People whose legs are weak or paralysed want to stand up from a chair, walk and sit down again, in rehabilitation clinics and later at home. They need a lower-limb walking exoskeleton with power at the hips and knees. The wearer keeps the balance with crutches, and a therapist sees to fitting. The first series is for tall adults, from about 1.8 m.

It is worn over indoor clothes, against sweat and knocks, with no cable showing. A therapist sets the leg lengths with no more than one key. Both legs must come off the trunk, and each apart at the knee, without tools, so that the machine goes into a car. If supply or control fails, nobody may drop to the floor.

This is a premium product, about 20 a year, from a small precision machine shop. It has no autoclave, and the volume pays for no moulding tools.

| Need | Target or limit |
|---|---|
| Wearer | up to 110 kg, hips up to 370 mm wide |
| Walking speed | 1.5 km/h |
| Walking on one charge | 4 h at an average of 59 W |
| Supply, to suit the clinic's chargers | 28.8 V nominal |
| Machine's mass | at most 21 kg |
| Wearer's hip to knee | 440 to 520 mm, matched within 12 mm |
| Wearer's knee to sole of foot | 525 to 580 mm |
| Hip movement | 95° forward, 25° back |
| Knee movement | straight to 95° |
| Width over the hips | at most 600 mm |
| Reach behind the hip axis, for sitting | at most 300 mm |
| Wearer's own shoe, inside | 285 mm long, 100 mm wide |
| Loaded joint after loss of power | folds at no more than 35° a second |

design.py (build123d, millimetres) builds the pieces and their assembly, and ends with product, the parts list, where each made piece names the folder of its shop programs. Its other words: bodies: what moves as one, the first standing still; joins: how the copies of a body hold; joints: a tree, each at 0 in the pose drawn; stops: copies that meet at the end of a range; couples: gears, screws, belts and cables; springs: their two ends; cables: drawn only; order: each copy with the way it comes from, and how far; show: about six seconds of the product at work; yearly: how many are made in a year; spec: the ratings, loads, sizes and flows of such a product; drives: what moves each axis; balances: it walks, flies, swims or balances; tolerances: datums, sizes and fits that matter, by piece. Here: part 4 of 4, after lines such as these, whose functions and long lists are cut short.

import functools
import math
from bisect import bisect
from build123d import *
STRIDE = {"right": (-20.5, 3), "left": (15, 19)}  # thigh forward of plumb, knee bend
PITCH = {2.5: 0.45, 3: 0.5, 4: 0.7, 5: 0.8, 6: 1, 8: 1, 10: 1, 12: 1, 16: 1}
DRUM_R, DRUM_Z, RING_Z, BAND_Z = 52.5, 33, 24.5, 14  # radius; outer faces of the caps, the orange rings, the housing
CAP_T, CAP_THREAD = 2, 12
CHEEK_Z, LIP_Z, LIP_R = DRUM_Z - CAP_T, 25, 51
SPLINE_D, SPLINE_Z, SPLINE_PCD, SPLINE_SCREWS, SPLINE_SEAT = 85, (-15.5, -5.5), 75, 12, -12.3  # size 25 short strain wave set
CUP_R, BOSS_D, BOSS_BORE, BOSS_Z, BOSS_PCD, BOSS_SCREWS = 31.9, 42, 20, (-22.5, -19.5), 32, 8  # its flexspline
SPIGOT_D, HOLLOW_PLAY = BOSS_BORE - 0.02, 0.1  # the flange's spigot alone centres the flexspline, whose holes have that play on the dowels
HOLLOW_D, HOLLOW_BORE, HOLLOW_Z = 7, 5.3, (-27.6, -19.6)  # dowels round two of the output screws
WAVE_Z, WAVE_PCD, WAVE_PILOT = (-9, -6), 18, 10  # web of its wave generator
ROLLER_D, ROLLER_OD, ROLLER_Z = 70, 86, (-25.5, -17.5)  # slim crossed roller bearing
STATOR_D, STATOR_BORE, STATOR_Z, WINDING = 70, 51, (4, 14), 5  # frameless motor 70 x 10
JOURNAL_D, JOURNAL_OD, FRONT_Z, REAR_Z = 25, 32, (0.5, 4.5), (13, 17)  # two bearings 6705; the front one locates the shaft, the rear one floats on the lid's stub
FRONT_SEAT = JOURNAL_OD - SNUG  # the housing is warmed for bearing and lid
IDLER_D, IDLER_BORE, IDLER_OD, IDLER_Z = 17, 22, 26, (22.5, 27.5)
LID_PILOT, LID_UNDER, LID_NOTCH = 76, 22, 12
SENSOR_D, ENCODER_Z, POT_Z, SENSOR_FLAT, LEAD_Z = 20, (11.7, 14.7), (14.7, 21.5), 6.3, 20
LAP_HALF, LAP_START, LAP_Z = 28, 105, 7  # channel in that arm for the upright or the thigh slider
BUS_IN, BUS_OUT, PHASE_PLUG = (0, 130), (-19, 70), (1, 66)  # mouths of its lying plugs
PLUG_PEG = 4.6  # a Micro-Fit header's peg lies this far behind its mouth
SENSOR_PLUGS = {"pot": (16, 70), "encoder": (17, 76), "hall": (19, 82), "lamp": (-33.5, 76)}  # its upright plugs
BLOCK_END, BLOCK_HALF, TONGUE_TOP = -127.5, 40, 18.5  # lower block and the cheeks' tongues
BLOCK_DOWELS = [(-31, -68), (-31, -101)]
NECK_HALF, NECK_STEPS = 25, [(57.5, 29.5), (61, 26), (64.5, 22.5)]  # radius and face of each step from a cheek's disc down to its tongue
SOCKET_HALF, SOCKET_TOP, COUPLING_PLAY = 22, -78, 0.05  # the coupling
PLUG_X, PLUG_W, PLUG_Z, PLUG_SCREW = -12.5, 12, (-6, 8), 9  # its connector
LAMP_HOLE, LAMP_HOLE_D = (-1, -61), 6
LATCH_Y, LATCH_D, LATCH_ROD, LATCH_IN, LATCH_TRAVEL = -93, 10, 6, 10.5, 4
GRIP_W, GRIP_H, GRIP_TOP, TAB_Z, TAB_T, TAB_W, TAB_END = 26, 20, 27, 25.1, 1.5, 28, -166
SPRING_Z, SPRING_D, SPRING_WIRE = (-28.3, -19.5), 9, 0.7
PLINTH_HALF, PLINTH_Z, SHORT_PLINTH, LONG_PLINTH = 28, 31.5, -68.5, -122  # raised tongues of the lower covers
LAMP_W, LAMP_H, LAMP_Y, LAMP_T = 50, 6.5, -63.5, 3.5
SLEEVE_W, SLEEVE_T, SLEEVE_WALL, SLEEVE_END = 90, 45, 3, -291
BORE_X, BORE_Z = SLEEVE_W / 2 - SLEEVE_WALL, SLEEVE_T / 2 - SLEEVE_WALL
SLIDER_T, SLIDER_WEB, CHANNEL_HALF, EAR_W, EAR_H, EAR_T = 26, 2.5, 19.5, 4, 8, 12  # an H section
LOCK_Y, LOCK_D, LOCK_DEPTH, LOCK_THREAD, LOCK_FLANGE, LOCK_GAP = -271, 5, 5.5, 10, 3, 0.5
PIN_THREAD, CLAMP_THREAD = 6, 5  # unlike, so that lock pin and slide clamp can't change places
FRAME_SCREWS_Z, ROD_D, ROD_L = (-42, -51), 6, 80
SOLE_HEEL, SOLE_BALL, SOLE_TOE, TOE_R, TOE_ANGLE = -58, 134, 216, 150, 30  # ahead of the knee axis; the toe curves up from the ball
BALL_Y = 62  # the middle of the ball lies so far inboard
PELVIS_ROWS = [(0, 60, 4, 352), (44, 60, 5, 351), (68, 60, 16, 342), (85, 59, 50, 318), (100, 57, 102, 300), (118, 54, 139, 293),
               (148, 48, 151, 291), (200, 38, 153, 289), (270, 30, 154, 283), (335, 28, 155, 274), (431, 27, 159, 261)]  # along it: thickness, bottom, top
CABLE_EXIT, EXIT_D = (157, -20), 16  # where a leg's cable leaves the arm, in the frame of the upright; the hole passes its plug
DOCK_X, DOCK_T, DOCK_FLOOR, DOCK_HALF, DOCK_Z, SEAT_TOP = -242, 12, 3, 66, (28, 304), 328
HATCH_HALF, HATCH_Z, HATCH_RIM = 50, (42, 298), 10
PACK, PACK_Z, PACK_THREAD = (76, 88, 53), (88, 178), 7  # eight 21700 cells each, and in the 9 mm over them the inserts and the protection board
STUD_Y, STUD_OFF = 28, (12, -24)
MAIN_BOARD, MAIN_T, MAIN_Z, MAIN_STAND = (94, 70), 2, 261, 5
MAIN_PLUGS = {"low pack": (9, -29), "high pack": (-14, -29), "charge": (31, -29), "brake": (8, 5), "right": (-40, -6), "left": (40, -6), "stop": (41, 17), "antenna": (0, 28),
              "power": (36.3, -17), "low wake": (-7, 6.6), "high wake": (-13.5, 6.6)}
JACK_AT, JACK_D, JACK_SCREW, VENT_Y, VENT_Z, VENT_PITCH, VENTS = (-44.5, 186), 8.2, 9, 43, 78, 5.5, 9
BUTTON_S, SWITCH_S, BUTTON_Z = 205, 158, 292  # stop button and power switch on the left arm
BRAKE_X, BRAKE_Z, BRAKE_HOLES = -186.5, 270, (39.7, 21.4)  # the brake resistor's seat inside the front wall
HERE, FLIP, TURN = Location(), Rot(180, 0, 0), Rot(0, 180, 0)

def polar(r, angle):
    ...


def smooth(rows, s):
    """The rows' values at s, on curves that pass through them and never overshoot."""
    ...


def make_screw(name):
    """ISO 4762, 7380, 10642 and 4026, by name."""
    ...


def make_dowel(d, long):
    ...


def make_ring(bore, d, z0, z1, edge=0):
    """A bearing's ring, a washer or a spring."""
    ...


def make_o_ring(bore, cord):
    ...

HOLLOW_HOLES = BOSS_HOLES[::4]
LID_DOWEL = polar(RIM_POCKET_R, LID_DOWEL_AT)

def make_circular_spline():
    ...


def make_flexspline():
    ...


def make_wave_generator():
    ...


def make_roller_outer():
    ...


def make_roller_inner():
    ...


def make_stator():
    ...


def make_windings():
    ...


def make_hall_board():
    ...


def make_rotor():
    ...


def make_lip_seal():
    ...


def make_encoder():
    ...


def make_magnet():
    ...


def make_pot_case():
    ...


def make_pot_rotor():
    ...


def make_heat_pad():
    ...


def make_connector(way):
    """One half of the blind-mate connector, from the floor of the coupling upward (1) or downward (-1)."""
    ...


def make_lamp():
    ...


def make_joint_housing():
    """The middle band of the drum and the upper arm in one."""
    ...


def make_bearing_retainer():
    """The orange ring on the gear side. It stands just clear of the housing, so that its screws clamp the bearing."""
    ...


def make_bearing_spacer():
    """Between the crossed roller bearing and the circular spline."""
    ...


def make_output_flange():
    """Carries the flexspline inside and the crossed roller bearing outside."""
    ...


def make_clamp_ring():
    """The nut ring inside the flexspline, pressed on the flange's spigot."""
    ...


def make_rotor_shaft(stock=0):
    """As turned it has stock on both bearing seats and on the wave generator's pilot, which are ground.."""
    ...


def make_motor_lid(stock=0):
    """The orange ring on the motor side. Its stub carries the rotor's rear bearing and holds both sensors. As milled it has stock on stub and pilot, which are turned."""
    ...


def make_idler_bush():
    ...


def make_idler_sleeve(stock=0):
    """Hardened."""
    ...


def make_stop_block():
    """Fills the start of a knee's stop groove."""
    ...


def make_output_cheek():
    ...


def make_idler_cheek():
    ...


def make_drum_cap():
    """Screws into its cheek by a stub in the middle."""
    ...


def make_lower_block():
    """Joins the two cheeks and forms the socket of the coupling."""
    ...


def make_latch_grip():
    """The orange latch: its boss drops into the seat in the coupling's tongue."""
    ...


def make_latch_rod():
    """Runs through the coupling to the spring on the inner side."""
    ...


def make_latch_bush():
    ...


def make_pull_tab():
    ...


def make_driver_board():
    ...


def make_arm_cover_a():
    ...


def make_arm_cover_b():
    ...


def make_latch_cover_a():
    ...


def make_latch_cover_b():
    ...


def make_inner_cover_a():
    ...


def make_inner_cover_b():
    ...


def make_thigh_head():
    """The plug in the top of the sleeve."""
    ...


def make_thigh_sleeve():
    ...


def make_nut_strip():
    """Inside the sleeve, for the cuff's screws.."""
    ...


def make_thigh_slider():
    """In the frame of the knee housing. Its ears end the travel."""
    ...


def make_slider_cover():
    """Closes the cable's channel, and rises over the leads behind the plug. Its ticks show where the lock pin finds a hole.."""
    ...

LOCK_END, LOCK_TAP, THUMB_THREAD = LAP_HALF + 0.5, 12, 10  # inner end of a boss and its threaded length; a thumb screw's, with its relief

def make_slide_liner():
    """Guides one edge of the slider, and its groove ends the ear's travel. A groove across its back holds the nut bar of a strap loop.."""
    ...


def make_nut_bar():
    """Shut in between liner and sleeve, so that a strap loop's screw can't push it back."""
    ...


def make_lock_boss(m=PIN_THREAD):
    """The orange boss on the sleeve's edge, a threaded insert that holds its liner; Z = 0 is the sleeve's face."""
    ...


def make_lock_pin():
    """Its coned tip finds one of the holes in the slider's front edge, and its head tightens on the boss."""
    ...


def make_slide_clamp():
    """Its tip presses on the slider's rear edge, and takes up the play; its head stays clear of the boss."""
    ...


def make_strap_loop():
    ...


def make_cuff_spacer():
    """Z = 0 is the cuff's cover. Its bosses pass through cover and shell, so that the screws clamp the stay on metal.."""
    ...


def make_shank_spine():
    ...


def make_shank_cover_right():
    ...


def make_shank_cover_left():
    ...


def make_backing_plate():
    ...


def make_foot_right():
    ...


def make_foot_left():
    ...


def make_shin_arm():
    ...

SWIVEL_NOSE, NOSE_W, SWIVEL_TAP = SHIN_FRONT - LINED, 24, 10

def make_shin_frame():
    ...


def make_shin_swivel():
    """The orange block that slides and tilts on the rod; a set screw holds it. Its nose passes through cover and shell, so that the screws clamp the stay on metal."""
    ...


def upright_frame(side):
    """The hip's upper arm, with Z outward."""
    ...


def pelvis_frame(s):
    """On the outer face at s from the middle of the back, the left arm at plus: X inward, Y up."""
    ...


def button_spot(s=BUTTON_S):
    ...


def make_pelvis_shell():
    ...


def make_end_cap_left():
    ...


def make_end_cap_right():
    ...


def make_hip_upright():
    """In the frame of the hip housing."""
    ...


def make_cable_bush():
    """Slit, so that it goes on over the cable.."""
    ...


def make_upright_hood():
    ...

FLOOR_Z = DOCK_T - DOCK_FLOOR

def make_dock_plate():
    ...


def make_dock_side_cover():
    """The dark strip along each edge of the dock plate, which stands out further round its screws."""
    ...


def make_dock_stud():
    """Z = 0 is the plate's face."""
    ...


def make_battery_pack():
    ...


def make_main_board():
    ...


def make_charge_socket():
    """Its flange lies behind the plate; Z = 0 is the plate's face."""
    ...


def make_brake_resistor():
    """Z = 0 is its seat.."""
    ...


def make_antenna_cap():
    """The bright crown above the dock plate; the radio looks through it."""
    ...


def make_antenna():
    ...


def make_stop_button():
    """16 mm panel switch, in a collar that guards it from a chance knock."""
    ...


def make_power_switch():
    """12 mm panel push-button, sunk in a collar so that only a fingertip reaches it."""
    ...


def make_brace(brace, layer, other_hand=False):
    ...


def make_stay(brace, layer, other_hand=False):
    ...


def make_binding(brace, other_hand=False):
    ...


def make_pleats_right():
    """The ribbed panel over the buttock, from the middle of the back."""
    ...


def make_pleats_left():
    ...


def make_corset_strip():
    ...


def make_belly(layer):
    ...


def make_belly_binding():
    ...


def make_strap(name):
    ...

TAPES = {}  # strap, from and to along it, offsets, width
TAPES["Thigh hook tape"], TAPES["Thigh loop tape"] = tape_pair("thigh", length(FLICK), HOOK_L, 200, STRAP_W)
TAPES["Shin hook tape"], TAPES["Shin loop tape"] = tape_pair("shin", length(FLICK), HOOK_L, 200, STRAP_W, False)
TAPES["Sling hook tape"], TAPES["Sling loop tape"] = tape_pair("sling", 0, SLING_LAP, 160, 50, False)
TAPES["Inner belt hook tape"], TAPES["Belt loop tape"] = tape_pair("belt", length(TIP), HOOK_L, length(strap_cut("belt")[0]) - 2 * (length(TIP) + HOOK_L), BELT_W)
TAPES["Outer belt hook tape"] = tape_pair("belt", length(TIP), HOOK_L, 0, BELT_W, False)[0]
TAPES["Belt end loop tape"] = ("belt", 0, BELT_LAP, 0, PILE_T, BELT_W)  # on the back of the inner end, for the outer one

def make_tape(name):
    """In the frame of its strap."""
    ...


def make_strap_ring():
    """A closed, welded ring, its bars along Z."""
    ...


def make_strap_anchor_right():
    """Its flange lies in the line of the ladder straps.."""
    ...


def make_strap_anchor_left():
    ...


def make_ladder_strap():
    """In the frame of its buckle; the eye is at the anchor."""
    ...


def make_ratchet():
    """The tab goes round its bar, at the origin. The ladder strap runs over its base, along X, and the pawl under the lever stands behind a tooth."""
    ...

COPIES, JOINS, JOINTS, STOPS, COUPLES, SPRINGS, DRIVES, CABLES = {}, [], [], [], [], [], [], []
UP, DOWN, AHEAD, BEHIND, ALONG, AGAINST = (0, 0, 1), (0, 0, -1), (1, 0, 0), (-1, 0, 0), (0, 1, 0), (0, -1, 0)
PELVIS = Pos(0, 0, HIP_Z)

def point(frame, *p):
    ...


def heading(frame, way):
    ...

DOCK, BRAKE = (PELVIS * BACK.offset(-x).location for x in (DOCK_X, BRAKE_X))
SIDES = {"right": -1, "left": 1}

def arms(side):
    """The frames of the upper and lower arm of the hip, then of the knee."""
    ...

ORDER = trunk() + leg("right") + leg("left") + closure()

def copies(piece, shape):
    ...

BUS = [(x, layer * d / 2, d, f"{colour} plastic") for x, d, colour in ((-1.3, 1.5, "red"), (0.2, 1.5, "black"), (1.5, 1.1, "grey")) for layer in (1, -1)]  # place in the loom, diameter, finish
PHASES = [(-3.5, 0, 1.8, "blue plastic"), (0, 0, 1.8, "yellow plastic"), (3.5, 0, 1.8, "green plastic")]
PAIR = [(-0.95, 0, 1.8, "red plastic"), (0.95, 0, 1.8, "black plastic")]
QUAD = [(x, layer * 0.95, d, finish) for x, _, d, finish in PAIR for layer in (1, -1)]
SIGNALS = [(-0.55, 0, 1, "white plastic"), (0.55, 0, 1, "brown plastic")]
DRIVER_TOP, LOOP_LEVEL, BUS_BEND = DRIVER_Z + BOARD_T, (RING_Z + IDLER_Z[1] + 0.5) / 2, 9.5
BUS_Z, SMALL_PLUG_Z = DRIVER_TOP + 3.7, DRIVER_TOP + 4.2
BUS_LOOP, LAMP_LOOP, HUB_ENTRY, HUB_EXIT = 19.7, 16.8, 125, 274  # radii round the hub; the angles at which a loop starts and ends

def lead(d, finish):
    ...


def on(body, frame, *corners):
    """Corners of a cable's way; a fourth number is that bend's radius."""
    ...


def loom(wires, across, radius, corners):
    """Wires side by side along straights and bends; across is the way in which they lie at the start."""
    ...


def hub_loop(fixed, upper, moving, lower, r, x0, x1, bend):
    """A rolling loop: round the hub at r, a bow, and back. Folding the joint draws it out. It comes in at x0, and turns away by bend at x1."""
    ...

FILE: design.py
def joint_leads(fixed, upper, moving, lower, out):
    """Motor, sensors and light bar to the joint board. out is the sign of Z on the outer side."""
    (x, y), z, coil = PHASE_PLUG, DRIVER_TOP + 2.6, STATOR_Z[1] + WINDING
    loom(PHASES, heading(upper, AHEAD), 7, on(fixed, upper, (x, STATOR_D / 2 - 2.2, 16.5), (x, 55, 16.5), (x, y - 4, z), (x, y + 11, z)))
    for name, d, finish, start in (("hall", 1.4, "white plastic", [(*polar(32.4, 70), coil + 0.7), (9.5, 40, coil + 0.7), (9.5, 54, 21)]),
                                   ("encoder", 1, "orange plastic", [(-0.6, 7.6, ENCODER_Z[1]), (-0.6, 7.6, LEAD_Z), (-0.6, 19, LEAD_Z), (1.5, 26, 21.2), (6.5, 40, 21.5), (6.5, 56, 21.5)]),
                                   ("pot", 1, "violet plastic", [(0.6, SENSOR_FLAT, LEAD_Z), (0.6, 18.5, LEAD_Z), (2.8, 25, 20.2), (7.7, 38, 20.2), (7.7, 55, 19.5)])):
        x, y = SENSOR_PLUGS[name]
        loom(lead(d, finish), UP, 3.2 * d, on(fixed, upper, *start, (x, y, start[-1][2]), (x, y, SMALL_PLUG_Z)))
    (x, y), (hole, down), lamp = SENSOR_PLUGS["lamp"], LAMP_HOLE, PLINTH_Z - LAMP_T
    way = on(fixed, upper, (x, y, SMALL_PLUG_Z), (x, y, 21.8), (-2.5, 58, 21.8), (-2.5, 49, 21.8), (-2.5, 41, LOOP_LEVEL)) + hub_loop(fixed, upper, moving, lower, LAMP_LOOP, -2.5, hole, 3.5)
    way += on(moving, lower, (hole, down + 1, LOOP_LEVEL), (hole, LAMP_Y, lamp)) if out > 0 else on(moving, lower, (hole, -57.5, LOOP_LEVEL), (hole, down, 17), (hole, down, -22), (hole, down - 1, -lamp))
    loom(lead(1, "red plastic"), UP, 3.5, way)


MAIN = DOCK * Pos(0, MAIN_Z, FLOOR_Z - MAIN_STAND) * TURN


def from_main(plug, rise, high=9.9):
    """Out of a plug on the main board, to the first bend."""
    return on("pelvis", MAIN, (*MAIN_PLUGS[plug], MAIN_T + high), (*MAIN_PLUGS[plug], rise))


def along_arm(sign, *spots, radius=40, depth=0.5):
    """Corners at (s, z) inside the pelvis, at a part of its thickness."""
    return [corner for s, z in spots for corner in on("pelvis", PELVIS * pelvis_frame(sign * s).location, (smooth(PELVIS_ROWS, s)[0] * depth, z, 0, radius))]


def service_loop(sign, top, depth):
    """Slack beside the packs, so that the dock plate can be lifted off and unplugged."""
    return along_arm(sign, (66, top), (66, top - 110), (96, top - 110), (96, top - 10), radius=11, depth=depth)


def leg_cables(side):
    sign, (hip_upper, hip_lower, knee_upper, knee_lower) = SIDES[side], arms(side)
    thigh, slider, upright = f"{side} thigh", f"{side} lower thigh", PELVIS * upright_frame(sign)
    joint_leads("pelvis", hip_upper, thigh, hip_lower, -sign)
    joint_leads(slider, knee_upper, f"{side} shank", knee_lower, sign)
    (x, y), (exit_y, exit_z) = BUS_IN, CABLE_EXIT
    way = from_main(side, 34) + service_loop(sign, 255, 0.5) + along_arm(sign, (160, 225), (220, 205), (280, 185), (335, 172))
    way += on("pelvis", upright, (35 * sign, exit_y + 13, exit_z), (x, exit_y + 13, exit_z), (x, 145, exit_z) if sign < 0 else (x, 150, exit_z))
    way += on("pelvis", hip_upper, (x, 145, BUS_Z) if sign < 0 else (x, 138, BUS_Z), (x, y - PLUG_PEG, BUS_Z))
    loom(BUS, heading(MAIN, ALONG), BUS_BEND, way)
    x, y = BUS_OUT
    way = on("pelvis", hip_upper, (x, y + PLUG_PEG, BUS_Z), (x, y - 4.5, BUS_Z), (-7, 54, 19.5), (-7, 42, LOOP_LEVEL)) + hub_loop("pelvis", hip_upper, thigh, hip_lower, BUS_LOOP, -7, PLUG_X, 6)
    loom(BUS, heading(hip_upper, AHEAD), BUS_BEND, way + on(thigh, hip_lower, (PLUG_X, -58.7, LOOP_LEVEL, 6), (PLUG_X, -62, 15, 6), (PLUG_X, -62, PLUG_Z[1])))
    (x, y), lane, z = BUS_IN, CHANNEL_HALF - 3.5, 5  # an S in the slider's channel, which the slide draws out
    way = on(thigh, hip_lower, (PLUG_X, SOCKET_TOP - 20, 2), (PLUG_X, -108, 2), (PLUG_X, -132, -4), (PLUG_X, -146, -4), (-lane, -172, -z), (-lane, -254, -z, lane / 2), (0, -254, -z, lane / 2))
    way += on(slider, knee_upper, (0, 244, z, lane / 2), (-lane, 244, z, lane / 2), (-lane, 182, z), (x, 168, z), (x, 158, z), (x, 141, BUS_Z), (x, y - PLUG_PEG, BUS_Z))
    loom(BUS, heading(hip_lower, AHEAD), BUS_BEND, way)


def trunk_cables():
    for plug, y, side in (("low pack", PACK_Z[0] + 30, -1), ("high pack", PACK_Z[1] + 20, 1)):
        x, top = side * (PACK[0] / 2 + 10), MAIN_Z + MAIN_PLUGS[plug][1]
        way = on("pelvis", DOCK, (side * PACK[0] / 2, y, -28), (x, y, -28), (x, top, -28)) + from_main(plug, FLOOR_Z - MAIN_STAND + 28)[::-1]
        loom(BUS, heading(DOCK, UP), BUS_BEND, way)
    for plug, y, z in (("low wake", PACK_Z[0] + 30, -18), ("high wake", PACK_Z[1] + 20, -14)):
        way = on("pelvis", DOCK, (PACK[0] / 2, y, z), (PACK[0] / 2 + 7, y, z), (PACK[0] / 2 + 7, PACK_Z[1] + PACK[1] / 2 + 4, z))
        loom(SIGNALS, heading(DOCK, UP), 5, way + from_main(plug, FLOOR_Z - MAIN_STAND - z, 6)[::-1])
    way = from_main("power", 28, 6) + service_loop(1, 245, 0.7) + on("pelvis", PELVIS, (*button_spot(SWITCH_S), BUTTON_Z - 46), (*button_spot(SWITCH_S), BUTTON_Z - 28))
    loom(SIGNALS, heading(MAIN, ALONG), 5, way)
    for side in (1, -1):
        (x, y), z = MAIN_PLUGS["brake"], DOCK_X - BRAKE_X + 7
        way = on("pelvis", DOCK, (side * 35, BRAKE_Z, z), (side * 42, BRAKE_Z, z), (side * 42, BRAKE_Z - 36, z), (side * 12 - x, BRAKE_Z - 36, z + 14))
        loom(lead(1.8, "orange plastic"), heading(DOCK, UP), 6, way + on("pelvis", MAIN, (x, y + side * 1.5, 30 + side), (x, y + side * 1.5, MAIN_T + 9.9)))
    way = on("pelvis", DOCK, (*JACK_AT, DOCK_T - 17), (*JACK_AT, -19), (JACK_AT[0], MAIN_Z + MAIN_PLUGS["charge"][1], -19)) + from_main("charge", FLOOR_Z - MAIN_STAND + 19)[::-1]
    loom(QUAD, heading(DOCK, AHEAD), 6.4, way)
    way = from_main("stop", 24, 6) + service_loop(1, 275, 0.33) + along_arm(1, (150, 250)) + on("pelvis", PELVIS, (*button_spot(), BUTTON_Z - 48), (*button_spot(), BUTTON_Z - 32))
    loom(PAIR, heading(MAIN, ALONG), 8, way)
    way = from_main("antenna", 36, 3.2) + on("pelvis", DOCK, (6, 245, -32), (6, 245, -22), (6, HATCH_Z[1] - 4, -22), (0, HATCH_Z[1] - 4, -4), (0, HATCH_Z[1] - 1, 2), (0, DOCK_Z[1] + 3, 2), (0, DOCK_Z[1] + 7, 5.7))
    loom(lead(1.1, "grey plastic"), heading(DOCK, AHEAD), 3.4, way)


trunk_cables()
leg_cables("right")
leg_cables("left")

if __name__ == "__main__":
    assembly = Compound(children=[
        *copies("Pelvis shell", make_pelvis_shell()),  # Pelvis shell
        *copies("Right end cap", make_end_cap_right()),  # Right end cap
        *copies("Left end cap", make_end_cap_left()),  # Left end cap
        *copies("Hip upright", make_hip_upright()),  # Hip upright
        *copies("Upright hood", make_upright_hood()),  # Upright hood
        *copies("Upright screw", make_screw("ISO10642 M6x40")),  # Upright screw
        *copies("Anchor screw", make_screw("ISO7380 M6x45")),  # Anchor screw
        *copies("Right strap anchor", make_strap_anchor_right()),  # Right strap anchor
        *copies("Left strap anchor", make_strap_anchor_left()),  # Left strap anchor
        *copies("Dock plate", make_dock_plate()),  # Dock plate
        *copies("Dock side cover", make_dock_side_cover()),  # Dock side cover
        *copies("Dock stud", make_dock_stud()),  # Dock stud
        *copies("Dock screw", make_screw("ISO4762 M4x16")),  # Dock screw
        *copies("Antenna cap", make_antenna_cap()),  # Antenna cap
        *copies("Antenna", make_antenna()),  # Antenna
        *copies("Battery pack", make_battery_pack()),  # Battery pack
        *copies("Main board", make_main_board()),  # Main board
        *copies("Charge socket", make_charge_socket()),  # Charge socket
        *copies("Stop button", make_stop_button()),  # Stop button
        *copies("Power switch", make_power_switch()),  # Power switch
        *copies("Brake resistor", make_brake_resistor()),  # Brake resistor
        *copies("Resistor screw", make_screw("ISO4762 M3x6")),  # Resistor screw
        *copies("Corset cover", make_brace("corset", "cover")),  # Corset cover
        *copies("Corset shell", make_brace("corset", "shell")),  # Corset shell
        *copies("Corset pad", make_brace("corset", "pad")),  # Corset pad
        *copies("Corset binding", make_binding("corset")),  # Corset binding
        *copies("Right corset pleats", make_pleats_right()),  # Right corset pleats
        *copies("Left corset pleats", make_pleats_left()),  # Left corset pleats
        *copies("Corset strip", make_corset_strip()),  # Corset strip
        *copies("Corset stay", make_stay("corset", "stay")),  # Corset stay
        *copies("Corset rib", make_stay("corset", "pad")),  # Corset rib
        *copies("Corset screw", make_screw("ISO7380 M5x16")),  # Corset screw
        *copies("Belly pad", make_belly("pad")),  # Belly pad
        *copies("Belly cover", make_belly("cover")),  # Belly cover
        *copies("Belly binding", make_belly_binding()),  # Belly binding
        *copies("Corset belt", make_strap("belt")),  # Corset belt
        *copies("Inner belt hook tape", make_tape("Inner belt hook tape")),  # Inner belt hook tape
        *copies("Outer belt hook tape", make_tape("Outer belt hook tape")),  # Outer belt hook tape
        *copies("Belt loop tape", make_tape("Belt loop tape")),  # Belt loop tape
        *copies("Belt end loop tape", make_tape("Belt end loop tape")),  # Belt end loop tape
        *copies("Buckle tab", make_strap("tab")),  # Buckle tab
        *copies("Ladder strap", make_ladder_strap()),  # Ladder strap
        *copies("Ratchet buckle", make_ratchet()),  # Ratchet buckle
        *copies("Ladder washer", make_ring(5.3, 10, 0, 1)),  # Ladder washer
        *copies("Ladder screw", make_screw("ISO7380 M5x8")),  # Ladder screw
        *copies("Strap ring", make_strap_ring()),  # Strap ring
        *copies("Joint housing", make_joint_housing()),  # Joint housing
        *copies("Motor stator", make_stator()),  # Motor stator
        *copies("Motor windings", make_windings()),  # Motor windings
        *copies("Hall sensor board", make_hall_board()),  # Hall sensor board
        *copies("Motor rotor", make_rotor()),  # Motor rotor
        *copies("Rotor shaft", make_rotor_shaft()),  # Rotor shaft
        *copies("Rotor bearing outer ring", make_ring(28.6, JOURNAL_OD, 0, 4, 0.15)),  # Rotor bearing outer ring
        *copies("Rotor bearing inner ring", make_ring(JOURNAL_D, 28.5, 0, 4, 0.15)),  # Rotor bearing inner ring
        *copies("Lip seal", make_lip_seal()),  # Lip seal
        *copies("Wave generator", make_wave_generator()),  # Wave generator
        *copies("Wave generator screw", make_screw("ISO4762 M3x8")),  # Wave generator screw
        *copies("Circular spline", make_circular_spline()),  # Circular spline
        *copies("Spline screw", make_screw("ISO4762 M3x12")),  # Spline screw
        *copies("Flexspline", make_flexspline()),  # Flexspline
        *copies("Clamp ring", make_clamp_ring()),  # Clamp ring
        *copies("Output flange", make_output_flange()),  # Output flange
        *copies("Output screw", make_screw("ISO10642 M5x18")),  # Output screw
        *copies("Hollow dowel", make_ring(HOLLOW_BORE, HOLLOW_D, *HOLLOW_Z, 0.2)),  # Hollow dowel
        *copies("Crossed roller inner ring", make_roller_inner()),  # Crossed roller inner ring
        *copies("Crossed roller outer ring", make_roller_outer()),  # Crossed roller outer ring
        *copies("Bearing spacer", make_bearing_spacer()),  # Bearing spacer
        *copies("Housing O-ring", make_o_ring(ROLLER_OD, 1.5)),  # Housing O-ring
        *copies("Bearing retainer", make_bearing_retainer()),  # Bearing retainer
        *copies("Motor lid", make_motor_lid()),  # Motor lid
        *copies("Lid dowel", make_dowel(5, 12)),  # Lid dowel
        *copies("Knee stop block", make_stop_block()),  # Knee stop block
        *copies("Rim screw", make_screw("ISO4762 M3x12")),  # Rim screw
        *copies("Motor encoder", make_encoder()),  # Motor encoder
        *copies("Encoder magnet", make_magnet()),  # Encoder magnet
        *copies("Joint potentiometer", make_pot_case()),  # Joint potentiometer
        *copies("Potentiometer rotor", make_pot_rotor()),  # Potentiometer rotor
        *copies("Idler bush", make_idler_bush()),  # Idler bush
        *copies("Idler sleeve", make_idler_sleeve()),  # Idler sleeve
        *copies("Joint board", make_driver_board()),  # Joint board
        *copies("Heat pad", make_heat_pad()),  # Heat pad
        *copies("Board screw", make_screw("ISO7380 M3x6")),  # Board screw
        *copies("Output cheek", make_output_cheek()),  # Output cheek
        *copies("Idler cheek", make_idler_cheek()),  # Idler cheek
        *copies("Lower block", make_lower_block()),  # Lower block
        *copies("Cheek screw", make_screw("ISO4762 M4x12")),  # Cheek screw
        *copies("Cheek dowel", make_dowel(5, 12)),  # Cheek dowel
        *copies("Drum cap", make_drum_cap()),  # Drum cap
        *copies("Latch grip", make_latch_grip()),  # Latch grip
        *copies("Latch rod", make_latch_rod()),  # Latch rod
        *copies("Latch bush", make_latch_bush()),  # Latch bush
        *copies("Latch spring", make_ring(SPRING_D - 2 * SPRING_WIRE, SPRING_D, 0, SPRING_Z[1] - SPRING_Z[0])),  # Latch spring
        *copies("Pull tab", make_pull_tab()),  # Pull tab
        *copies("Tab screw", make_screw("ISO7380 M4x6")),  # Tab screw
        *copies("Light bar", make_lamp()),  # Light bar
        *copies("Arm cover A", make_arm_cover_a()),  # Arm cover A
        *copies("Arm cover B", make_arm_cover_b()),  # Arm cover B
        *copies("Latch cover A", make_latch_cover_a()),  # Latch cover A
        *copies("Latch cover B", make_latch_cover_b()),  # Latch cover B
        *copies("Inner cover A", make_inner_cover_a()),  # Inner cover A
        *copies("Inner cover B", make_inner_cover_b()),  # Inner cover B
        *copies("Cover screw", make_screw("ISO7380 M2.5x8")),  # Cover screw
        *copies("Lap screw", make_screw("ISO4762 M6x20")),  # Lap screw
        *copies("Coupling socket", make_connector(1)),  # Coupling socket
        *copies("Coupling plug", make_connector(-1)),  # Coupling plug
        *copies("Connector screw", make_screw("ISO4762 M3x8")),  # Connector screw
        *copies("Thigh sleeve", make_thigh_sleeve()),  # Thigh sleeve
        *copies("Thigh head", make_thigh_head()),  # Thigh head
        *copies("Head screw, thread lock", make_screw("ISO7380 M5x12")),  # Head screw, thread lock
        *copies("Thigh slider", make_thigh_slider()),  # Thigh slider
        *copies("Slider cover", make_slider_cover()),  # Slider cover
        *copies("Slide liner", make_slide_liner()),  # Slide liner
        *copies("Lock boss", make_lock_boss()),  # Lock boss
        *copies("Clamp boss", make_lock_boss(CLAMP_THREAD)),  # Clamp boss
        *copies("Lock pin", make_lock_pin()),  # Lock pin
        *copies("Slide clamp", make_slide_clamp()),  # Slide clamp
        *copies("Strap loop", make_strap_loop()),  # Strap loop
        *copies("Loop screw", make_screw("ISO4762 M4x16")),  # Loop screw
        *copies("Cuff spacer", make_cuff_spacer()),  # Cuff spacer
        *copies("Cuff screw", make_screw("ISO7380 M5x30")),  # Cuff screw
        *copies("Nut strip", make_nut_strip()),  # Nut strip
        *copies("Loop nut bar", make_nut_bar()),  # Loop nut bar
        *copies("Right thigh cuff cover", make_brace("thigh", "cover")),  # Right thigh cuff cover
        *copies("Right thigh cuff shell", make_brace("thigh", "shell")),  # Right thigh cuff shell
        *copies("Right thigh cuff pad", make_brace("thigh", "pad")),  # Right thigh cuff pad
        *copies("Right thigh cuff binding", make_binding("thigh")),  # Right thigh cuff binding
        *copies("Right thigh stay", make_stay("thigh", "stay")),  # Right thigh stay
        *copies("Right thigh stay pad", make_stay("thigh", "pad")),  # Right thigh stay pad
        *copies("Left thigh cuff cover", make_brace("thigh", "cover", True)),  # Left thigh cuff cover
        *copies("Left thigh cuff shell", make_brace("thigh", "shell", True)),  # Left thigh cuff shell
        *copies("Left thigh cuff pad", make_brace("thigh", "pad", True)),  # Left thigh cuff pad
        *copies("Left thigh cuff binding", make_binding("thigh", True)),  # Left thigh cuff binding

        *copies("Left thigh stay", make_stay("thigh", "stay", True)),  # Left thigh stay
        *copies("Left thigh stay pad", make_stay("thigh", "pad", True)),  # Left thigh stay pad
        *copies("Right shin cover", make_brace("shin", "cover", True)),  # Right shin cover
        *copies("Right shin shell", make_brace("shin", "shell", True)),  # Right shin shell
        *copies("Right shin pad", make_brace("shin", "pad", True)),  # Right shin pad
        *copies("Right shin binding", make_binding("shin", True)),  # Right shin binding
        *copies("Left shin cover", make_brace("shin", "cover")),  # Left shin cover
        *copies("Left shin shell", make_brace("shin", "shell")),  # Left shin shell
        *copies("Left shin pad", make_brace("shin", "pad")),  # Left shin pad
        *copies("Left shin binding", make_binding("shin")),  # Left shin binding
        *copies("Shin stay", make_stay("shin", "stay")),  # Shin stay
        *copies("Thigh strap", make_strap("thigh")),  # Thigh strap
        *copies("Thigh sling", make_strap("sling")),  # Thigh sling
        *copies("Shin strap", make_strap("shin")),  # Shin strap
        *copies("Thigh hook tape", make_tape("Thigh hook tape")),  # Thigh hook tape
        *copies("Thigh loop tape", make_tape("Thigh loop tape")),  # Thigh loop tape
        *copies("Sling hook tape", make_tape("Sling hook tape")),  # Sling hook tape
        *copies("Sling loop tape", make_tape("Sling loop tape")),  # Sling loop tape
        *copies("Shin hook tape", make_tape("Shin hook tape")),  # Shin hook tape
        *copies("Shin loop tape", make_tape("Shin loop tape")),  # Shin loop tape
        *copies("Shank spine", make_shank_spine()),  # Shank spine
        *copies("Right shank cover", make_shank_cover_right()),  # Right shank cover
        *copies("Left shank cover", make_shank_cover_left()),  # Left shank cover
        *copies("Right foot", make_foot_right()),  # Right foot
        *copies("Left foot", make_foot_left()),  # Left foot
        *copies("Backing plate", make_backing_plate()),  # Backing plate
        *copies("Clamp washer", make_ring(6.4, 12, 0, 1.6)),  # Clamp washer
        *copies("Clamp screw", make_screw("ISO4762 M6x30")),  # Clamp screw
        *copies("Shank lock screw", make_screw("ISO4762 M6x12")),  # Shank lock screw
        *copies("Shin arm", make_shin_arm()),  # Shin arm
        *copies("Shin arm screw", make_screw("ISO4762 M5x16")),  # Shin arm screw
        *copies("Shin frame", make_shin_frame()),  # Shin frame
        *copies("Frame screw", make_screw("ISO4762 M4x20")),  # Frame screw
        *copies("Shin rod", make_dowel(ROD_D, ROD_L)),  # Shin rod
        *copies("Shin swivel", make_shin_swivel()),  # Shin swivel
        *copies("Swivel set screw", make_screw("ISO4026 M4x5")),  # Swivel set screw
        *copies("Shin pad screw", make_screw("ISO7380 M4x10")),  # Shin pad screw
        *copies("Light lead sleeve", make_ring(LAMP_HOLE_D - 1, LAMP_HOLE_D - 0.05, 0, NECK_STEPS[-1][1] + BAND_Z)),  # Light lead sleeve
        *copies("Cable bush", make_cable_bush()),  # Cable bush
    ])


def made(folder, material, finish, **words):
    return {"folder": folder, "material": material, "finish": finish, **words}


def unit(name, material, finish, grams, **words):
    return {"bought": name, "material": material, "finish": finish, "grams": grams, **words}


def tape_unit(name):
    _, s0, s1, _, _, width = TAPES[name]
    return unit(f"sew-on {name.split()[-2]} tape {width} mm, polyamide, cut to {s1 - s0:.0f}", "fabric", TAPE, round((s1 - s0) * width * TAPE_GRAMS, 1))


def thread(male, d, z0, z1, at=(0, 0)):
    return {"male": male, "d": d, "pitch": PITCH[d], "from": [*at, z0], "to": [*at, z1]}


def bodies():
    out = {"pelvis": []}
    for piece, places in COPIES.items():
        for k, (body, _) in enumerate(places):
            out.setdefault(body, []).append(f"{piece}-{k + 1}")
    return out


def gait(right, left):
    """A move to thigh and knee angles for both legs."""
    pose = {"right": right, "left": left}
    return {f"{side} {joint}": pose[side][k] - STRIDE[side][k] for side in pose for k, joint in enumerate(("hip", "knee"))}


ALLOY, LIGHT_ALLOY, STAINLESS, ACETAL = "aluminium 7075-T6", "aluminium 6061-T6", "stainless steel 303", "acetal (POM)"
BLACK, GRAPHITE, ORANGE, SATIN = "#232325 anodised aluminium", "#4a4b4e anodised aluminium", "#e07a14 anodised aluminium", "#232325 paint"
DENIM, DENIM_STRAP, LINING, TAPE = "#27343f fabric", "#2f3f4c fabric", "#1b1b1e fabric", "#2c2c30 fabric"
MOTOR = "frameless brushless motor 70 x 10, 0.75 N m, 28.8 V 10 A winding, side leads, Hall sensors"
GEAR = "strain wave reducer, short cup component set 25, 100 to 1, 47 N m"
OUTPUT_BEARING = "slim crossed roller bearing 70 x 86 x 8, sealed"
ROTOR_BEARING = "sealed ball bearing 6705, 25 x 32 x 4, C3 clearance"
ENCODER = "magnetic quadrature encoder module 20 mm with magnet, 6400 pulses, 5 V"
POTENTIOMETER = "hollow-shaft potentiometer 20 mm, 10 k"
RATCHET = "ratchet buckle with its toothed ladder strap 18 x 100, 1 kN"
BINDING = "binding tape 20 mm, cotton twill"
TAPE_GRAMS = 330e-6  # of a square millimetre of hook or loop tape
CONNECTOR = "blind-mate connector socket, 2 x 15 A and 4 signal contacts, floating 2 mm"
CONNECTOR_PLUG = "blind-mate connector plug, 2 x 15 A and 4 signal contacts"
GENERAL = "ISO 2768-mK"
GROUND_TRUE, BORED_TRUE, TURNED_TRUE = 0.01, 0.015, 0.025  # the zones in which the seats between circular spline and wave generator lie: on the shaft, in the housing and on the lid

product = {
    "name": "Lower-limb walking exoskeleton",
    "yearly": 20,
    "pieces": {
        "Pelvis shell": made("pelvis_shell", "aluminium A356", "#55575a paint"),
        "Right end cap": made("right_end_cap", "resin", SATIN),
        "Left end cap": made("left_end_cap", "resin", SATIN),
        "Hip upright": made("hip_upright", ALLOY, BLACK),
        "Upright hood": made("upright_hood", "resin", SATIN),
        "Upright screw": {"bought": "ISO10642 M6x40", "finish": "blackened steel"},
        "Anchor screw": {"bought": "ISO7380 M6x45", "finish": "blackened steel"},
        "Right strap anchor": made("right_strap_anchor", "stainless steel 304", SATIN),
        "Left strap anchor": made("left_strap_anchor", "stainless steel 304", SATIN),
        "Dock plate": made("dock_plate", LIGHT_ALLOY, "aluminium"),
        "Dock side cover": made("dock_side_cover", "resin", SATIN),
        "Dock stud": made("dock_stud", STAINLESS, "stainless steel", threads=[thread(True, 6, -2, -9)]),
        "Dock screw": {"bought": "ISO4762 M4x16", "finish": "stainless steel"},
        "Antenna cap": made("antenna_cap", "resin", "#d5d7da paint"),
        "Antenna": unit("adhesive 2.4 GHz antenna 40 x 9 with U.FL lead", "polyimide", "black plastic", 1),
        "Battery pack": unit("lithium-ion battery pack 8S1P 21700, 28.8 V 5 Ah, 144 Wh, 15 A, with protection board, thermistor, fuse and 3.3 V on/off lead", "lithium-ion cells in ABS", "dark blue plastic", 620, threads=[thread(False, 6, FLOOR_Z, FLOOR_Z - PACK_THREAD, (x, y)) for x in (-STUD_Y, STUD_Y) for y in STUD_OFF]),
        "Main board": made("main_board", "FR4", "green"),
        "Charge socket": unit("4-pole flange socket 8 mm, 60 V 4 A", "nickel-plated brass", "nickel", 6, threads=[thread(False, 2.5, -DOCK_FLOOR, -DOCK_FLOOR - 4, (0, y)) for y in (-JACK_SCREW, JACK_SCREW)]),
        "Stop button": unit("low-profile emergency stop switch, M16 bush, 30 mm mushroom in a guard collar, 1 NC", "polyamide", "red plastic", 26, threads=[thread(True, 16, 0, -11)]),
        "Power switch": unit("momentary push-button switch in a guard collar, M12 bush, 1 NO, 36 V 2 A", "anodised aluminium", BLACK, 11, threads=[thread(True, 12, 0, -8)]),
        "Brake resistor": unit("aluminium-housed resistor 4.7 ohm 50 W", "aluminium", "#c9a23a anodised aluminium", 32),
        "Resistor screw": {"bought": "ISO4762 M3x6", "finish": "blackened steel"},
        "Corset cover": made("corset_cover", "fabric", DENIM),
        "Corset shell": made("corset_shell", "ABS", "black plastic"),
        "Corset pad": made("corset_pad", "foam", LINING),
        "Corset binding": unit(BINDING, "fabric", TAPE, 20),
        "Right corset pleats": unit("pleated elastic 50 mm", "fabric", DENIM_STRAP, 1),
        "Left corset pleats": unit("pleated elastic 50 mm", "fabric", DENIM_STRAP, 1),
        "Corset strip": made("corset_strip", "fabric", "#38383c fabric"),
        "Corset stay": made("corset_stay", ALLOY, "aluminium"),
        "Corset rib": made("corset_rib", "foam", "#38383c fabric"),
        "Corset screw": {"bought": "ISO7380 M5x16", "finish": "blackened steel"},
        "Belly pad": made("belly_pad", "foam", LINING),
        "Belly cover": made("belly_cover", "fabric", DENIM),
        "Belly binding": unit(BINDING, "fabric", TAPE, 6),
        "Corset belt": made("corset_belt", "fabric", "#2a2b2e fabric"),
        "Buckle tab": made("buckle_tab", "fabric", "#2a2b2e fabric"),
        "Ladder strap": unit(RATCHET, "polyamide", "#8d8f92 plastic", 5),
        "Ratchet buckle": unit(RATCHET, "polyamide on a steel base", "black plastic", 18),
        "Ladder washer": {"bought": "ISO7089 M5"},
        "Ladder screw": {"bought": "ISO7380 M5x8", "finish": "stainless steel"},
        "Strap ring": unit("welded rectangular ring for 40 mm webbing, 4 mm wire", "stainless steel 304", "stainless steel", 11.5),
        "Joint housing": made("joint_housing", ALLOY, "#77797d paint"),
        "Motor stator": unit(MOTOR, "laminated silicon steel", "steel", 89),
        "Motor windings": unit(MOTOR, "copper, potted", "copper", 103),
        "Hall sensor board": unit(MOTOR, "glass-epoxy board", "green", 0.6),
        "Motor rotor": unit(MOTOR, "steel ring with neodymium magnets", "nickel", 72),
        "Rotor shaft": made("rotor_shaft", STAINLESS, "stainless steel"),
        "Rotor bearing outer ring": unit(ROTOR_BEARING, "bearing steel", "ground steel", 4),
        "Rotor bearing inner ring": unit(ROTOR_BEARING, "bearing steel", "ground steel", 3),
        "Lip seal": unit("rotary shaft seal 24 x 32 x 4, NBR", "rubber NBR", "black rubber", 2),
        "Wave generator": unit(GEAR, "bearing steel", "bright steel", 85),
        "Wave generator screw": {"bought": "ISO4762 M3x8", "finish": "blackened steel"},
        "Circular spline": unit(GEAR, "cast iron", "grey steel", 118),
        "Spline screw": {"bought": "ISO4762 M3x12", "finish": "blackened steel"},
        "Flexspline": unit(GEAR, "alloy steel", "bright steel", 37),
        "Clamp ring": made("clamp_ring", STAINLESS, "stainless steel"),
        "Output flange": made("output_flange", ALLOY, "aluminium"),
        "Output screw": {"bought": "ISO10642 M5x18", "finish": "blackened steel"},
        "Hollow dowel": unit("hollow dowel 7 x 5.3 x 8, hardened and ground", "hardened steel", "ground steel", 1),
        "Crossed roller inner ring": unit(OUTPUT_BEARING, "bearing steel", "ground steel", 45),
        "Crossed roller outer ring": unit(OUTPUT_BEARING, "bearing steel", "ground steel", 46),
        "Bearing spacer": made("bearing_spacer", ALLOY, "aluminium"),
        "Housing O-ring": {"bought": "ORING 86x1.5"},
        "Bearing retainer": made("bearing_retainer", ALLOY, ORANGE),
        "Motor lid": made("motor_lid", ALLOY, ORANGE),
        "Lid dowel": {"bought": "ISO2338 5x12"},
        "Knee stop block": made("knee_stop_block", ALLOY, "aluminium"),
        "Rim screw": {"bought": "ISO4762 M3x12", "finish": "blackened steel"},
        "Motor encoder": unit(ENCODER, "potted board", "black plastic", 2),
        "Encoder magnet": unit(ENCODER, "neodymium", "nickel", 0.5),
        "Joint potentiometer": unit(POTENTIOMETER, "PBT", "blue plastic", 3),
        "Potentiometer rotor": unit(POTENTIOMETER, "acetal", "white plastic", 0.4),
        "Idler bush": made("idler_bush", "phosphor bronze", "bronze"),
        "Idler sleeve": made("idler_sleeve", "stainless steel 420", "ground steel"),
        "Joint board": made("joint_board", "FR4", "green"),
        "Heat pad": unit("thermal gap pad 56 x 16 x 2, 3 W/mK", "silicone", "grey rubber", 6),
        "Board screw": {"bought": "ISO7380 M3x6", "finish": "blackened steel"},
        "Output cheek": made("output_cheek", ALLOY, BLACK, threads=[thread(False, CAP_THREAD, -CHEEK_Z, ROLLER_Z[0] + 1.5)]),
        "Idler cheek": made("idler_cheek", ALLOY, BLACK, threads=[thread(False, CAP_THREAD, CHEEK_Z, CHEEK_Z - 6)]),
        "Lower block": made("lower_block", ALLOY, BLACK),
        "Cheek screw": {"bought": "ISO4762 M4x12", "finish": "blackened steel"},
        "Cheek dowel": {"bought": "ISO2338 5x12"},
        "Drum cap": made("drum_cap", LIGHT_ALLOY, BLACK, threads=[thread(True, CAP_THREAD, CHEEK_Z - 1.5, CHEEK_Z - 5)]),
        "Latch grip": made("latch_grip", ALLOY, ORANGE, threads=[thread(False, 4, LATCH_IN, TAB_Z, (0, LATCH_Y))]),
        "Latch rod": made("latch_rod", STAINLESS, "stainless steel", threads=[thread(True, 4, LATCH_IN + 1.5, LATCH_IN + 7.5)]),
        "Latch bush": made("latch_bush", ACETAL, "white plastic"),
        "Latch spring": made("latch_spring", "stainless steel 304", "stainless steel"),
        "Pull tab": made("pull_tab", "fabric", "#8d8f92 fabric"),
        "Tab screw": {"bought": "ISO7380 M4x6", "finish": "stainless steel"},
        "Light bar": unit("LED light bar 50 x 6.5, 5 V 60 mA, with a 1 mm pitch plug", "polycarbonate", "white plastic", 2),
        "Arm cover A": made("arm_cover_a", "resin", SATIN),
        "Arm cover B": made("arm_cover_b", "resin", SATIN),
        "Latch cover A": made("latch_cover_a", "resin", SATIN),
        "Latch cover B": made("latch_cover_b", "resin", SATIN),
        "Inner cover A": made("inner_cover_a", "resin", SATIN),
        "Inner cover B": made("inner_cover_b", "resin", SATIN),
        "Cover screw": {"bought": "ISO7380 M2.5x8", "finish": "blackened steel"},
        "Lap screw": {"bought": "ISO4762 M6x20", "finish": "blackened steel"},
        "Coupling socket": unit(CONNECTOR, "polyamide", "black plastic", 6, threads=[thread(False, 3, PLUG_Z[0], PLUG_Z[0] + 5, (PLUG_X, SOCKET_TOP + PLUG_SCREW))]),
        "Coupling plug": unit(CONNECTOR_PLUG, "polyamide", "black plastic", 6, threads=[thread(False, 3, PLUG_Z[0], PLUG_Z[0] + 5, (PLUG_X, SOCKET_TOP - PLUG_SCREW))]),
        "Connector screw": {"bought": "ISO4762 M3x8", "finish": "blackened steel"},
        "Thigh sleeve": made("thigh_sleeve", LIGHT_ALLOY, BLACK),
        "Thigh head": made("thigh_head", ALLOY, BLACK),
        "Head screw, thread lock": {"bought": "ISO7380 M5x12", "finish": "blackened steel"},
        "Thigh slider": made("thigh_slider", ALLOY, BLACK),
        "Slider cover": made("slider_cover", "resin", SATIN),
        "Slide liner": made("slide_liner", ACETAL, "black plastic", threads=[{"male": False, "d": LOCK_THREAD, "pitch": 1, "from": [BORE_X, LOCK_Y, 0], "to": [LAP_HALF, LOCK_Y, 0]}]),
        "Lock boss": made("lock_boss", ALLOY, ORANGE, threads=[thread(True, LOCK_THREAD, -2, LOCK_END - SLEEVE_W / 2), thread(False, PIN_THREAD, LOCK_FLANGE, LOCK_FLANGE - LOCK_TAP)]),
        "Clamp boss": made("clamp_boss", ALLOY, ORANGE, threads=[thread(True, LOCK_THREAD, -2, LOCK_END - SLEEVE_W / 2), thread(False, CLAMP_THREAD, LOCK_FLANGE, LOCK_FLANGE - LOCK_TAP)]),
        "Lock pin": made("lock_pin", STAINLESS, "stainless steel", threads=[thread(True, PIN_THREAD, LOCK_FLANGE - 2, LOCK_FLANGE - THUMB_THREAD)]),
        "Slide clamp": made("slide_clamp", STAINLESS, "stainless steel", threads=[thread(True, CLAMP_THREAD, LOCK_FLANGE + LOCK_GAP - 2, LOCK_FLANGE + LOCK_GAP - THUMB_THREAD)]),
        "Strap loop": made("strap_loop", LIGHT_ALLOY, BLACK),
        "Loop screw": {"bought": "ISO4762 M4x16", "finish": "blackened steel"},
        "Cuff spacer": made("cuff_spacer", LIGHT_ALLOY, BLACK),
        "Cuff screw": {"bought": "ISO7380 M5x30", "finish": "blackened steel"},
        "Nut strip": made("nut_strip", ALLOY, "aluminium"),
        "Loop nut bar": made("loop_nut_bar", ALLOY, "aluminium"),
        "Right thigh cuff cover": made("right_thigh_cuff_cover", "fabric", DENIM),
        "Right thigh cuff shell": made("right_thigh_cuff_shell", "ABS", "black plastic"),
        "Right thigh cuff pad": made("right_thigh_cuff_pad", "foam", LINING),
        "Right thigh cuff binding": unit(BINDING, "fabric", TAPE, 15),
        "Right thigh stay": made("right_thigh_stay", ALLOY, "aluminium"),
        "Right thigh stay pad": made("right_thigh_stay_pad", "foam", LINING),
        "Left thigh cuff cover": made("left_thigh_cuff_cover", "fabric", DENIM),
        "Left thigh cuff shell": made("left_thigh_cuff_shell", "ABS", "black plastic"),
        "Left thigh cuff pad": made("left_thigh_cuff_pad", "foam", LINING),
        "Left thigh cuff binding": unit(BINDING, "fabric", TAPE, 15),
        "Left thigh stay": made("left_thigh_stay", ALLOY, "aluminium"),
        "Left thigh stay pad": made("left_thigh_stay_pad", "foam", LINING),
        "Right shin cover": made("right_shin_cover", "fabric", DENIM),
        "Right shin shell": made("right_shin_shell", "ABS", "black plastic"),
        "Right shin pad": made("right_shin_pad", "foam", LINING),
        "Right shin binding": unit(BINDING, "fabric", TAPE, 9),
        "Left shin cover": made("left_shin_cover", "fabric", DENIM),
        "Left shin shell": made("left_shin_shell", "ABS", "black plastic"),
        "Left shin pad": made("left_shin_pad", "foam", LINING),
        "Left shin binding": unit(BINDING, "fabric", TAPE, 9),
        "Shin stay": made("shin_stay", ALLOY, "aluminium"),
        "Thigh strap": made("thigh_strap", "fabric", DENIM_STRAP),
        "Thigh sling": made("thigh_sling", "fabric", "#4a4e52 fabric"),
        "Shin strap": made("shin_strap", "fabric", DENIM_STRAP),
        **{name: tape_unit(name) for name in TAPES},
        "Shank spine": made("shank_spine", ALLOY, BLACK),
        "Right shank cover": made("right_shank_cover", "resin", SATIN),
        "Left shank cover": made("left_shank_cover", "resin", SATIN),
        "Right foot": made("right_foot", ALLOY, "#4b4c4f anodised aluminium"),
        "Left foot": made("left_foot", ALLOY, "#4b4c4f anodised aluminium"),
        "Backing plate": made("backing_plate", ALLOY, BLACK),
        "Clamp washer": {"bought": "ISO7089 M6"},
        "Clamp screw": {"bought": "ISO4762 M6x30", "finish": "stainless steel"},
        "Shank lock screw": {"bought": "ISO4762 M6x12", "finish": "stainless steel"},
        "Shin arm": made("shin_arm", ALLOY, GRAPHITE),
        "Shin arm screw": {"bought": "ISO4762 M5x16", "finish": "blackened steel"},
        "Shin frame": made("shin_frame", LIGHT_ALLOY, GRAPHITE),
        "Frame screw": {"bought": "ISO4762 M4x20", "finish": "blackened steel"},
        "Shin rod": {"bought": "ISO2338 6x80"},
        "Shin swivel": made("shin_swivel", LIGHT_ALLOY, ORANGE),
        "Swivel set screw": {"bought": "ISO4026 M4x5", "finish": "stainless steel"},
        "Shin pad screw": {"bought": "ISO7380 M4x10", "finish": "blackened steel"},
        "Light lead sleeve": unit("polyamide sleeve 6 x 5 x 36", "polyamide", "white plastic", 0.35),
        "Cable bush": unit("slit cable bush 16 x 8 x 14", "rubber EPDM", "black rubber", 2.3),
    },
    "tolerances": {
        "Output flange": {"general": GENERAL, "datums": [[BOSS_D / 2, 0, BOSS_Z[0]], [SPIGOT_D / 2, 0, BOSS_Z[1]], [*HOLLOW_HOLES[0], BOSS_Z[0] - 1]],
                          "features": [{"at": [x, y, BOSS_Z[0] - 1], "size": "H7", "position": 0.02} for x, y in HOLLOW_HOLES]},
        "Output cheek": {"general": GENERAL, "datums": [[ROLLER_D / 2, 0, ROLLER_Z[0]], [BOSS_BORE / 2, 0, ROLLER_Z[0] + 0.6], [*HOLLOW_HOLES[0], ROLLER_Z[0] - 1]],
                         "features": [{"at": [BOSS_BORE / 2, 0, ROLLER_Z[0] + 0.6], "size": "h7"}]},
        "Joint housing": {"general": GENERAL, "datums": [[0, -CUP_R - 3, SPLINE_Z[1]], [0, -SPLINE_D / 2, SPLINE_Z[1] - 2], [*LID_DOWEL, BAND_Z - 2]],
                          "features": [{"at": [0, -SPLINE_D / 2, SPLINE_Z[1] - 2], "size": "H6"}, {"at": [0, -FRONT_SEAT / 2, sum(FRONT_Z) / 2], "size": "H6", "position": BORED_TRUE},
                                       {"at": [0, -LID_PILOT / 2, BAND_Z - 1], "size": "H6", "position": BORED_TRUE}]},
        "Rotor shaft": {"general": GENERAL, "datums": [[0, -JOURNAL_D / 2 - 0.6, FRONT_Z[1]], [0, -JOURNAL_D / 2, sum(FRONT_Z) / 2]],
                        "features": [{"at": [0, -WAVE_PILOT / 2, sum(WAVE_Z) / 2], "size": "js6", "position": GROUND_TRUE}, {"at": [0, -JOURNAL_OD / 2, sum(REAR_Z) / 2], "size": "H6", "position": GROUND_TRUE}]},
        "Motor lid": {"general": GENERAL, "datums": [[0, -DRUM_R + 1, BAND_Z], [0, -LID_PILOT / 2, BAND_Z - 0.7], [*LID_DOWEL, BAND_Z + 2]],
                      "features": [{"at": [0, -LID_PILOT / 2, BAND_Z - 0.7], "size": [-0.01, 0.025]}, {"at": [0, -JOURNAL_D / 2, sum(REAR_Z) / 2], "size": "js7", "position": TURNED_TRUE}]},
        "Idler cheek": {"general": GENERAL, "datums": [[0, BLOCK_END + 10, BAND_Z], *([x, y, BAND_Z + 2] for x, y in BLOCK_DOWELS)],
                        "features": [{"at": [0, IDLER_D / 2, sum(IDLER_Z) / 2], "size": "js7"}]},
        "together": [["Output flange", "Output cheek"], ["Motor lid", "Joint housing"]],  # each pair is screwed up on its pilot, and reamed through for its dowels
    },
    "bodies": bodies(),
    "joins": JOINS,
    "joints": JOINTS,
    "stops": STOPS,
    "couples": COUPLES,
    "springs": SPRINGS,
    "drives": DRIVES,  # swinging the leg of a 110 kg wearer asks about 40 N m of a hip; rising from a chair takes a knee to its peak
    # Rails. PACK: two 28.8 V packs (24 to 33.6 V, 15 A peak) in parallel through ideal diodes on the main board.
    #   Each pack's on/off lead and the power button have two cores to the main board. A press wakes the packs, and the board then keeps them on, through a reset too.
    #   Its controller lets them go only after a press of 3 s with the wearer seated (hips and knees bent and unloaded), so that no press takes the support from one who stands.
    #   A charger with two outputs of 33.6 V, 2.5 A feeds each pack by its own two poles of the charge socket, through a 5 A fuse and a diode.
    #   LEG: PACK through the stop switch on the main board and a 15 A fuse for each leg. Over 35 V the brake resistor takes up to 260 W of what the motors give back, into the pelvis.
    #   A joint board makes 12 V, 0.3 A (gate drivers), 5 V, 0.15 A (sensors, light bar) and 3.3 V, 0.15 A from LEG; the main board 5 V and 3.3 V, 0.4 A from PACK.
    # Each leg's bus runs main board, pelvis arm, hip board, loop in the hip, coupling, loop in the thigh, knee board.
    #   Its red and its black are two thin-wall, fine-strand cores of 0.75 mm2 each, its grey the CAN pair.
    # Each motor: three 1 mm2 phase leads (9 A rated, 21 A peak) to its joint board's bridge. Its Hall sensors, encoder, potentiometer and light bar: one lead each to that board.
    # Stop button: two leads to the main board; it opens the stop switch, and so cuts all four drives. Antenna: coaxial lead.
    # No holding brakes: three transistors on each joint board short the motor's phases unless a watchdog holds them off, which its control loop must retrigger every 10 ms. Their gates live
    #   on a capacitor that the bus or the turning motor charges, so that with its controller in reset, hung or without supply a joint gives way at about 28 degrees a second under 110 N m.
    "cables": CABLES,
    "order": ORDER,
    "balances": True,  # it walks, but its wearer keeps the balance with crutches
    "show": [
        {"move": gait((18, 62), (-2, 6)), "seconds": 0.9},
        {"move": gait((22, 8), (-18, 5)), "seconds": 0.8},
        {"move": gait((-2, 6), (18, 62)), "seconds": 0.9},
        {"move": gait((-18, 5), (22, 8)), "seconds": 0.8},
        {"move": gait((72, 88), (0, 4)), "seconds": 1.4},
        {"move": gait(STRIDE["right"], STRIDE["left"]), "seconds": 1.4},
    ],
    # The loads are a wearer's knees on the shin pads, estimated, and a wearer of 110 kg with the robot on the ball of one foot.
    "spec": {"grams": 21000, "volts": 28.8, "watts": 59, "run_hours": 4,
             "loads": [{"on": f"Shin swivel-{k + 1}", "newtons": 300, "way": heading(place, AHEAD), "at": point(place, SWIVEL_NOSE, 0, 0)} for k, (_, place) in enumerate(COPIES["Shin swivel"])]
                    + [{"on": f"{side.capitalize()} foot-1", "newtons": 1285, "way": heading(place, UP), "at": point(place, SOLE_BALL, -sign * BALL_Y, 0)}
                       for side, sign in SIDES.items() for _, place in COPIES[f"{side.capitalize()} foot"]]},
}
